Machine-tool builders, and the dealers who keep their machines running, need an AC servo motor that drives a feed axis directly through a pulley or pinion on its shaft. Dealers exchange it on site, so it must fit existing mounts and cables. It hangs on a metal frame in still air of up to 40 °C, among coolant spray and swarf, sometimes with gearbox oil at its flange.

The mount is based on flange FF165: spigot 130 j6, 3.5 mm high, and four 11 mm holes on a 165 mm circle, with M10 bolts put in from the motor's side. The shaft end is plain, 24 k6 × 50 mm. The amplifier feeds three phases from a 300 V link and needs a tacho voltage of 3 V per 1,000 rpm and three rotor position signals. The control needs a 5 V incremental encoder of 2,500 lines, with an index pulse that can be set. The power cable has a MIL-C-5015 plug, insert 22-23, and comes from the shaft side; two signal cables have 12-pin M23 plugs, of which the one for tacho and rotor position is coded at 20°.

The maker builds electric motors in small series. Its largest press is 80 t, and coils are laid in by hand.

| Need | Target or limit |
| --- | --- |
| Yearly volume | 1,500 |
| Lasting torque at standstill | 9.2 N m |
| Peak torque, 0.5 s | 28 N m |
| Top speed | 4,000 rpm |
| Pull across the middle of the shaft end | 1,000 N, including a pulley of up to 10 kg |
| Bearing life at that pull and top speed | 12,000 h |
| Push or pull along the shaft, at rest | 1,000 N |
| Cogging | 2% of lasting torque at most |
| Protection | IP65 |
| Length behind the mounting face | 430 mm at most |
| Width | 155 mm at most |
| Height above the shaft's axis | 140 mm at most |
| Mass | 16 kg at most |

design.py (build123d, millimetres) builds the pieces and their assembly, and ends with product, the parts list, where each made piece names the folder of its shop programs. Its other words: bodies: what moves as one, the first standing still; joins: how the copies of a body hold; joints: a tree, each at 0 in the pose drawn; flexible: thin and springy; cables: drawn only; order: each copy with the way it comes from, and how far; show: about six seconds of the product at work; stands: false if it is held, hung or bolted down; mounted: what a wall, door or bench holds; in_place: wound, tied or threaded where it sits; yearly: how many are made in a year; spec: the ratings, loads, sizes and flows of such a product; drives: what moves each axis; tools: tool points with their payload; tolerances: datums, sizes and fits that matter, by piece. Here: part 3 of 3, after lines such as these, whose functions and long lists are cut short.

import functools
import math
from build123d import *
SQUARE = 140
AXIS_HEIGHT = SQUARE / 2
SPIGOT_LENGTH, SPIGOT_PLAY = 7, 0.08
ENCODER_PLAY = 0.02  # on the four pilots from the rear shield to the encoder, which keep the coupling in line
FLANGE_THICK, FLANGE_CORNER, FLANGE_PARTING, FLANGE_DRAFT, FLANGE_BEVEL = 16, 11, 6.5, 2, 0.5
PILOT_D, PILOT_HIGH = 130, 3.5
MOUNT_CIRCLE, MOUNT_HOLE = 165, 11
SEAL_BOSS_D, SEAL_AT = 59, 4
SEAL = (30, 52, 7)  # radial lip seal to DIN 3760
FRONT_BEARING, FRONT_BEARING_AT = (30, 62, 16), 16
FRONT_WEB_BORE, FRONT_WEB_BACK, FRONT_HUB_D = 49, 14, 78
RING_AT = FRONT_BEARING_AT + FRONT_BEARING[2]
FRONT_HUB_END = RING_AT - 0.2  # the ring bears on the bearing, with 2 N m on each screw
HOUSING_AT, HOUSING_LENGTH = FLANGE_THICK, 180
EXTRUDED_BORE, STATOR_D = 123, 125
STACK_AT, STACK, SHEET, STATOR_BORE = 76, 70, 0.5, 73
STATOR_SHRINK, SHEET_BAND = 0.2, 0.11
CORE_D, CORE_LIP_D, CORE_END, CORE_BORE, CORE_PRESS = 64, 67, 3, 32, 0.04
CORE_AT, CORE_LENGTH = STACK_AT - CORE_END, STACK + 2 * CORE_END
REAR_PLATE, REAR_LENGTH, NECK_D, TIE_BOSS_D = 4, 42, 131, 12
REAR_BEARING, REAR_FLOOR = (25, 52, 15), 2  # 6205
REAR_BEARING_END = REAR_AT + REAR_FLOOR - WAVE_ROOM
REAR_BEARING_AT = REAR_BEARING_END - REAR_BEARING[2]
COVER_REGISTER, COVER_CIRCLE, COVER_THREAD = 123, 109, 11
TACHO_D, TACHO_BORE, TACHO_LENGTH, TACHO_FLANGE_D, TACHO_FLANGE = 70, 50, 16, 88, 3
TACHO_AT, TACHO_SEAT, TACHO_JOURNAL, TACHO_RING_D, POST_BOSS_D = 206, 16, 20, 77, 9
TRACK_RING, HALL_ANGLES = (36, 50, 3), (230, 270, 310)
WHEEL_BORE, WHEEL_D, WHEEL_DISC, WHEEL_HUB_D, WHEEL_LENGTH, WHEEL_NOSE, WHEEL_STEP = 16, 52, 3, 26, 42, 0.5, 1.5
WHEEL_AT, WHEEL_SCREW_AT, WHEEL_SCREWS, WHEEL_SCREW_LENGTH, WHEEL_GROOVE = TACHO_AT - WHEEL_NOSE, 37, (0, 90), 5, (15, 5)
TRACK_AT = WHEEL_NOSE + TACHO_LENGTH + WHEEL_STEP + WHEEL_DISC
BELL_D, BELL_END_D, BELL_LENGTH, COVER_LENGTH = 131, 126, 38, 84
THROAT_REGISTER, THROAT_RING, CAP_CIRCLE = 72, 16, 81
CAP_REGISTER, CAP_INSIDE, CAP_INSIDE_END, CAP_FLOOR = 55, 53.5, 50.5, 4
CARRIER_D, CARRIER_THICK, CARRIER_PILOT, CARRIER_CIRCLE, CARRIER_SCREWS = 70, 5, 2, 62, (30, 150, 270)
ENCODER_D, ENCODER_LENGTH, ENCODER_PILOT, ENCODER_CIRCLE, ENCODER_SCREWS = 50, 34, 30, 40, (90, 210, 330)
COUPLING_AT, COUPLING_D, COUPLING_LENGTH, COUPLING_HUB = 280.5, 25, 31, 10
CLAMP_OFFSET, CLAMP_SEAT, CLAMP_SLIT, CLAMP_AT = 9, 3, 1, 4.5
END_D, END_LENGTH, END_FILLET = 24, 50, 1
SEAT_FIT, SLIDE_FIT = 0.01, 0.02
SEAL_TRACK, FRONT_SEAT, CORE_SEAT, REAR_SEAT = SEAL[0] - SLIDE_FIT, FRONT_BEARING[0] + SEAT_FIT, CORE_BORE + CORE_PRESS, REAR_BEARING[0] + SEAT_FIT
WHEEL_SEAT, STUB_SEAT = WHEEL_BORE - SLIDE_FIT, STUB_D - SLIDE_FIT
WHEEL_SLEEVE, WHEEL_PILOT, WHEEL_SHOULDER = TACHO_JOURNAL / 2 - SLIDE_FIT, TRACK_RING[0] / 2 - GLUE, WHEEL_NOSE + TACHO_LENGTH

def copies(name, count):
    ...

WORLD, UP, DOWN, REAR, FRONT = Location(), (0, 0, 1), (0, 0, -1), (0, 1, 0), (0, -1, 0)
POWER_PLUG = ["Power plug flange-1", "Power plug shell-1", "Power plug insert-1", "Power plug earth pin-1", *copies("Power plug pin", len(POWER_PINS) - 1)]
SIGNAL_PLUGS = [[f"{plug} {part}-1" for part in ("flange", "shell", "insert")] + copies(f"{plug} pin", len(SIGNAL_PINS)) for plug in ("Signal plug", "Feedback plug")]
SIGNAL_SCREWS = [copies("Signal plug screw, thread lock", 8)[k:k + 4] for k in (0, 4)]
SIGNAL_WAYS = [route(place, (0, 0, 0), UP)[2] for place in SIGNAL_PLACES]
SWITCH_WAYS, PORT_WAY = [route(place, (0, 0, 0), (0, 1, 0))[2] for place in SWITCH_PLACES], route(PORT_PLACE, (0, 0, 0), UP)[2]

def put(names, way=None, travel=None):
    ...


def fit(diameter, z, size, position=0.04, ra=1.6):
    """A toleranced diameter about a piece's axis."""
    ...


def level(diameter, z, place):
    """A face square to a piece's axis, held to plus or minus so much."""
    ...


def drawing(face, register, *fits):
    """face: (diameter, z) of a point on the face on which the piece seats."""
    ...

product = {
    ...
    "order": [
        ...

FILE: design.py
        put("Signal plug O-ring-2", SIGNAL_WAYS[1], 20), put(SIGNAL_PLUGS[1], SIGNAL_WAYS[1], 30), put(SIGNAL_SCREWS[1], SIGNAL_WAYS[1], 35),
        put(["Feedback lead plug-1", "Tacho lead plug-1"], REAR, 20),
        # The wheel is now turned until the Hall edges agree with the winding's voltage, and its screws are tightened behind the board
        {"group": "cover", "steps": [put("Feedback cover-1"), put("Cover O-ring-1", FRONT, 10)]},
        put("@cover", REAR, 75), put(copies("Sealing washer", 4), REAR, 55), put(copies("Cover screw, thread lock", 4), REAR, 105),
        {"group": "coupled encoder", "steps": [put(["Encoder-1", "Encoder shaft-1"]), put("Bellows coupling-1", FRONT, 20), put(copies("Coupling screw, thread lock", 2), PORT_WAY, 20)]},
        {"group": "encoder", "steps": [put("Encoder carrier-1"), put("@coupled encoder", REAR, 45), put(copies("Encoder screw, thread lock", 3), FRONT, 45)]},

        {"group": "encoder unit", "steps": [put("Encoder housing-1"), put("Encoder O-ring-1", FRONT, 10), put("@encoder", FRONT, 45),
                                            put(copies("Carrier screw, thread lock", 3), FRONT, 45), put("Signal plug O-ring-1", SIGNAL_WAYS[0], 25),
                                            put(SIGNAL_PLUGS[0], SIGNAL_WAYS[0], 30), put(SIGNAL_SCREWS[0], SIGNAL_WAYS[0], 35)]},
        put("@encoder unit", REAR, 50), put(copies("Lock washer", 4), REAR, 65), put(copies("Encoder housing screw", 4), REAR, 85),
        # The coupling's front screw, loose until now, is turned to the port and tightened through it
        put("Port washer-1", PORT_WAY, 20), put("Port screw, thread lock-1", PORT_WAY, 30),
        put("Grommet-1", UP, 15), put("Earth lug-1", UP, 10), put("Lock washer-5", UP, 15), put("Earth screw-1", UP, 20), put("Box O-ring-1", UP, 25), put("Plug box-1", UP, 25),
        put(copies("Box screw, thread lock", 4)[:2], UP, 65),
        # The two front screws stand under the plug's shoulder; a straight ball-ended driver reaches them at 20 degrees, under the flute's sloping roof
        *[{"put": [f"Box screw, thread lock-{k}"], "path": [[0, 0, 12.3], [way * 15, 0, 0]]} for k, way in ((3, -1), (4, 1))],
        put("Box O-ring-2", FRONT, 10), put(POWER_PLUG, FRONT, 25), put(copies("Power plug screw, thread lock", 4), FRONT, 35),
        put("Rating plate-1", UP, 10), put(copies("Plate pin", 2), UP, 10),
    ],
    "show": [{"move": {"shaft": 90}, "seconds": 0.8}, {"move": {"shaft": 180}, "seconds": 0.8}, {"move": {"shaft": -180}, "seconds": 1.4},
             {"move": {"shaft": 1080}, "seconds": 3, "steady": True}],
    "tolerances": {
        "Drive-end shield": drawing((SQUARE - 6, FLANGE_THICK), fit(STATOR_D - SPIGOT_PLAY, FLANGE_THICK + 1, "h7"), fit(PILOT_D, -PILOT_HIGH / 2, "js6"),
                                    fit(FRONT_BEARING[1], RING_AT - 6, "H7", 0.03, 0.8), fit(SEAL[1], SEAL_AT + 4, "H8"),
                                    level(FRONT_BEARING[1] - 4, FRONT_BEARING_AT, 0.05), level(FRONT_HUB_D - 3, FRONT_HUB_END, 0.05)),
        "Housing": drawing((SQUARE - 6, 0), fit(STATOR_D, 4, "H7"), fit(STATOR_D, HOUSING_LENGTH / 2, "H7"), level(SQUARE - 6, HOUSING_LENGTH, 0.1)),
        "Rear shield": drawing((SQUARE - 6, 0), fit(STATOR_D - SPIGOT_PLAY, -1, "h7"), fit(REAR_BEARING[1] + 2 * SEAT_FIT, -6, "H6", 0.03, 0.8),
                               fit(TACHO_D, TACHO_SEAT - 3, "H7"), fit(COVER_REGISTER, REAR_LENGTH - 4, "H7"),
                               level(REAR_BEARING[1] - 4, REAR_FLOOR, 0.05), level(TACHO_D + 4, TACHO_SEAT, 0.1), level(COVER_REGISTER + 4, REAR_LENGTH, 0.1)),
        "Feedback cover": drawing((BELL_D - 4, 0), fit(COVER_REGISTER - ENCODER_PLAY, -1, "h7"), fit(THROAT_REGISTER, COVER_LENGTH - 5, "H7"),
                                  level(CAP_CIRCLE, COVER_LENGTH, 0.1)),
        "Encoder housing": drawing((CAP_CIRCLE, 0), fit(THROAT_REGISTER - ENCODER_PLAY, -1, "h7"), fit(CAP_REGISTER, 2 - SPIGOT_LENGTH, "H7"),
                                   level(CARRIER_CIRCLE, -SPIGOT_LENGTH, 0.1)),
        "Encoder carrier": drawing((CARRIER_CIRCLE, CARRIER_THICK), fit(CAP_REGISTER - ENCODER_PLAY, CARRIER_THICK + 1, "h7", 0.02), fit(ENCODER_PILOT, CARRIER_THICK, "H7", 0.02),
                                   level(ENCODER_CIRCLE, CARRIER_THICK + CARRIER_PILOT, 0.05)),
        "Magnet wheel": drawing((WHEEL_BORE + 2, 0), fit(WHEEL_BORE, TACHO_LENGTH / 2, "H7", 0.02, 0.8), fit(2 * WHEEL_SLEEVE, TACHO_LENGTH / 2, "h7", 0.02),
                                fit(2 * WHEEL_PILOT, TRACK_AT + TRACK_RING[2] / 2, "h8"), level(WHEEL_D - 6, TRACK_AT, 0.1)),
        "Stator lamination": drawing((STATOR_D - 10, 0), fit(STATOR_D + STATOR_SHRINK, SHEET / 2, [0, SHEET_BAND], 0.08, 3.2), fit(STATOR_BORE, SHEET / 2, "H10", 0.08, 3.2)),
        "Rotor core": drawing((CORE_D - 10, 0), fit(CORE_BORE, CORE_LENGTH / 2, "H6", ra=0.8), fit(CORE_D, CORE_LENGTH / 2, "h8")),
        "Shaft": drawing((FRONT_SEAT + 3, RING_AT), fit(FRONT_SEAT, RING_AT - 6, "js5", 0.02, 0.4), fit(REAR_SEAT, REAR_BEARING_END - 6, "js5", 0.02, 0.4),
                         fit(END_D, -10, [0, 0.015], 0.02, 0.8), fit(SEAL_TRACK, SEAL_AT + 2, "h8", 0.02, 0.4), fit(CORE_SEAT, STACK_AT + STACK / 2, "js5", 0.02, 0.8),
                         fit(WHEEL_SEAT, WHEEL_AT + TACHO_LENGTH, "h6", 0.02, 0.8), fit(STUB_SEAT, COUPLING_AT + CLAMP_AT, "h6", 0.02, 0.8),
                         level(REAR_SEAT + 3, REAR_BEARING_AT, 0.1), level(WHEEL_BORE + 4, WHEEL_AT, 0.1)),
    },
    "stands": False,
    "mounted": ["Drive-end shield-1"],
    "spec": {
        "grams": 14000,  # an estimate: 13 kg for the motor, 1 kg for the encoder and its covers
        "volts": 300, "ip": 65, "rpm": 4000,
        "loads": [{"on": "Shaft-1", "newtons": 1000, "way": [0, 0, -1], "at": [0, -END_LENGTH / 2, AXIS_HEIGHT]}, {"joint": "shaft", "newton_metres": 28}],
        "mates": [["Drive-end shield-1", f"PCD {MOUNT_CIRCLE}"]],
    },
}
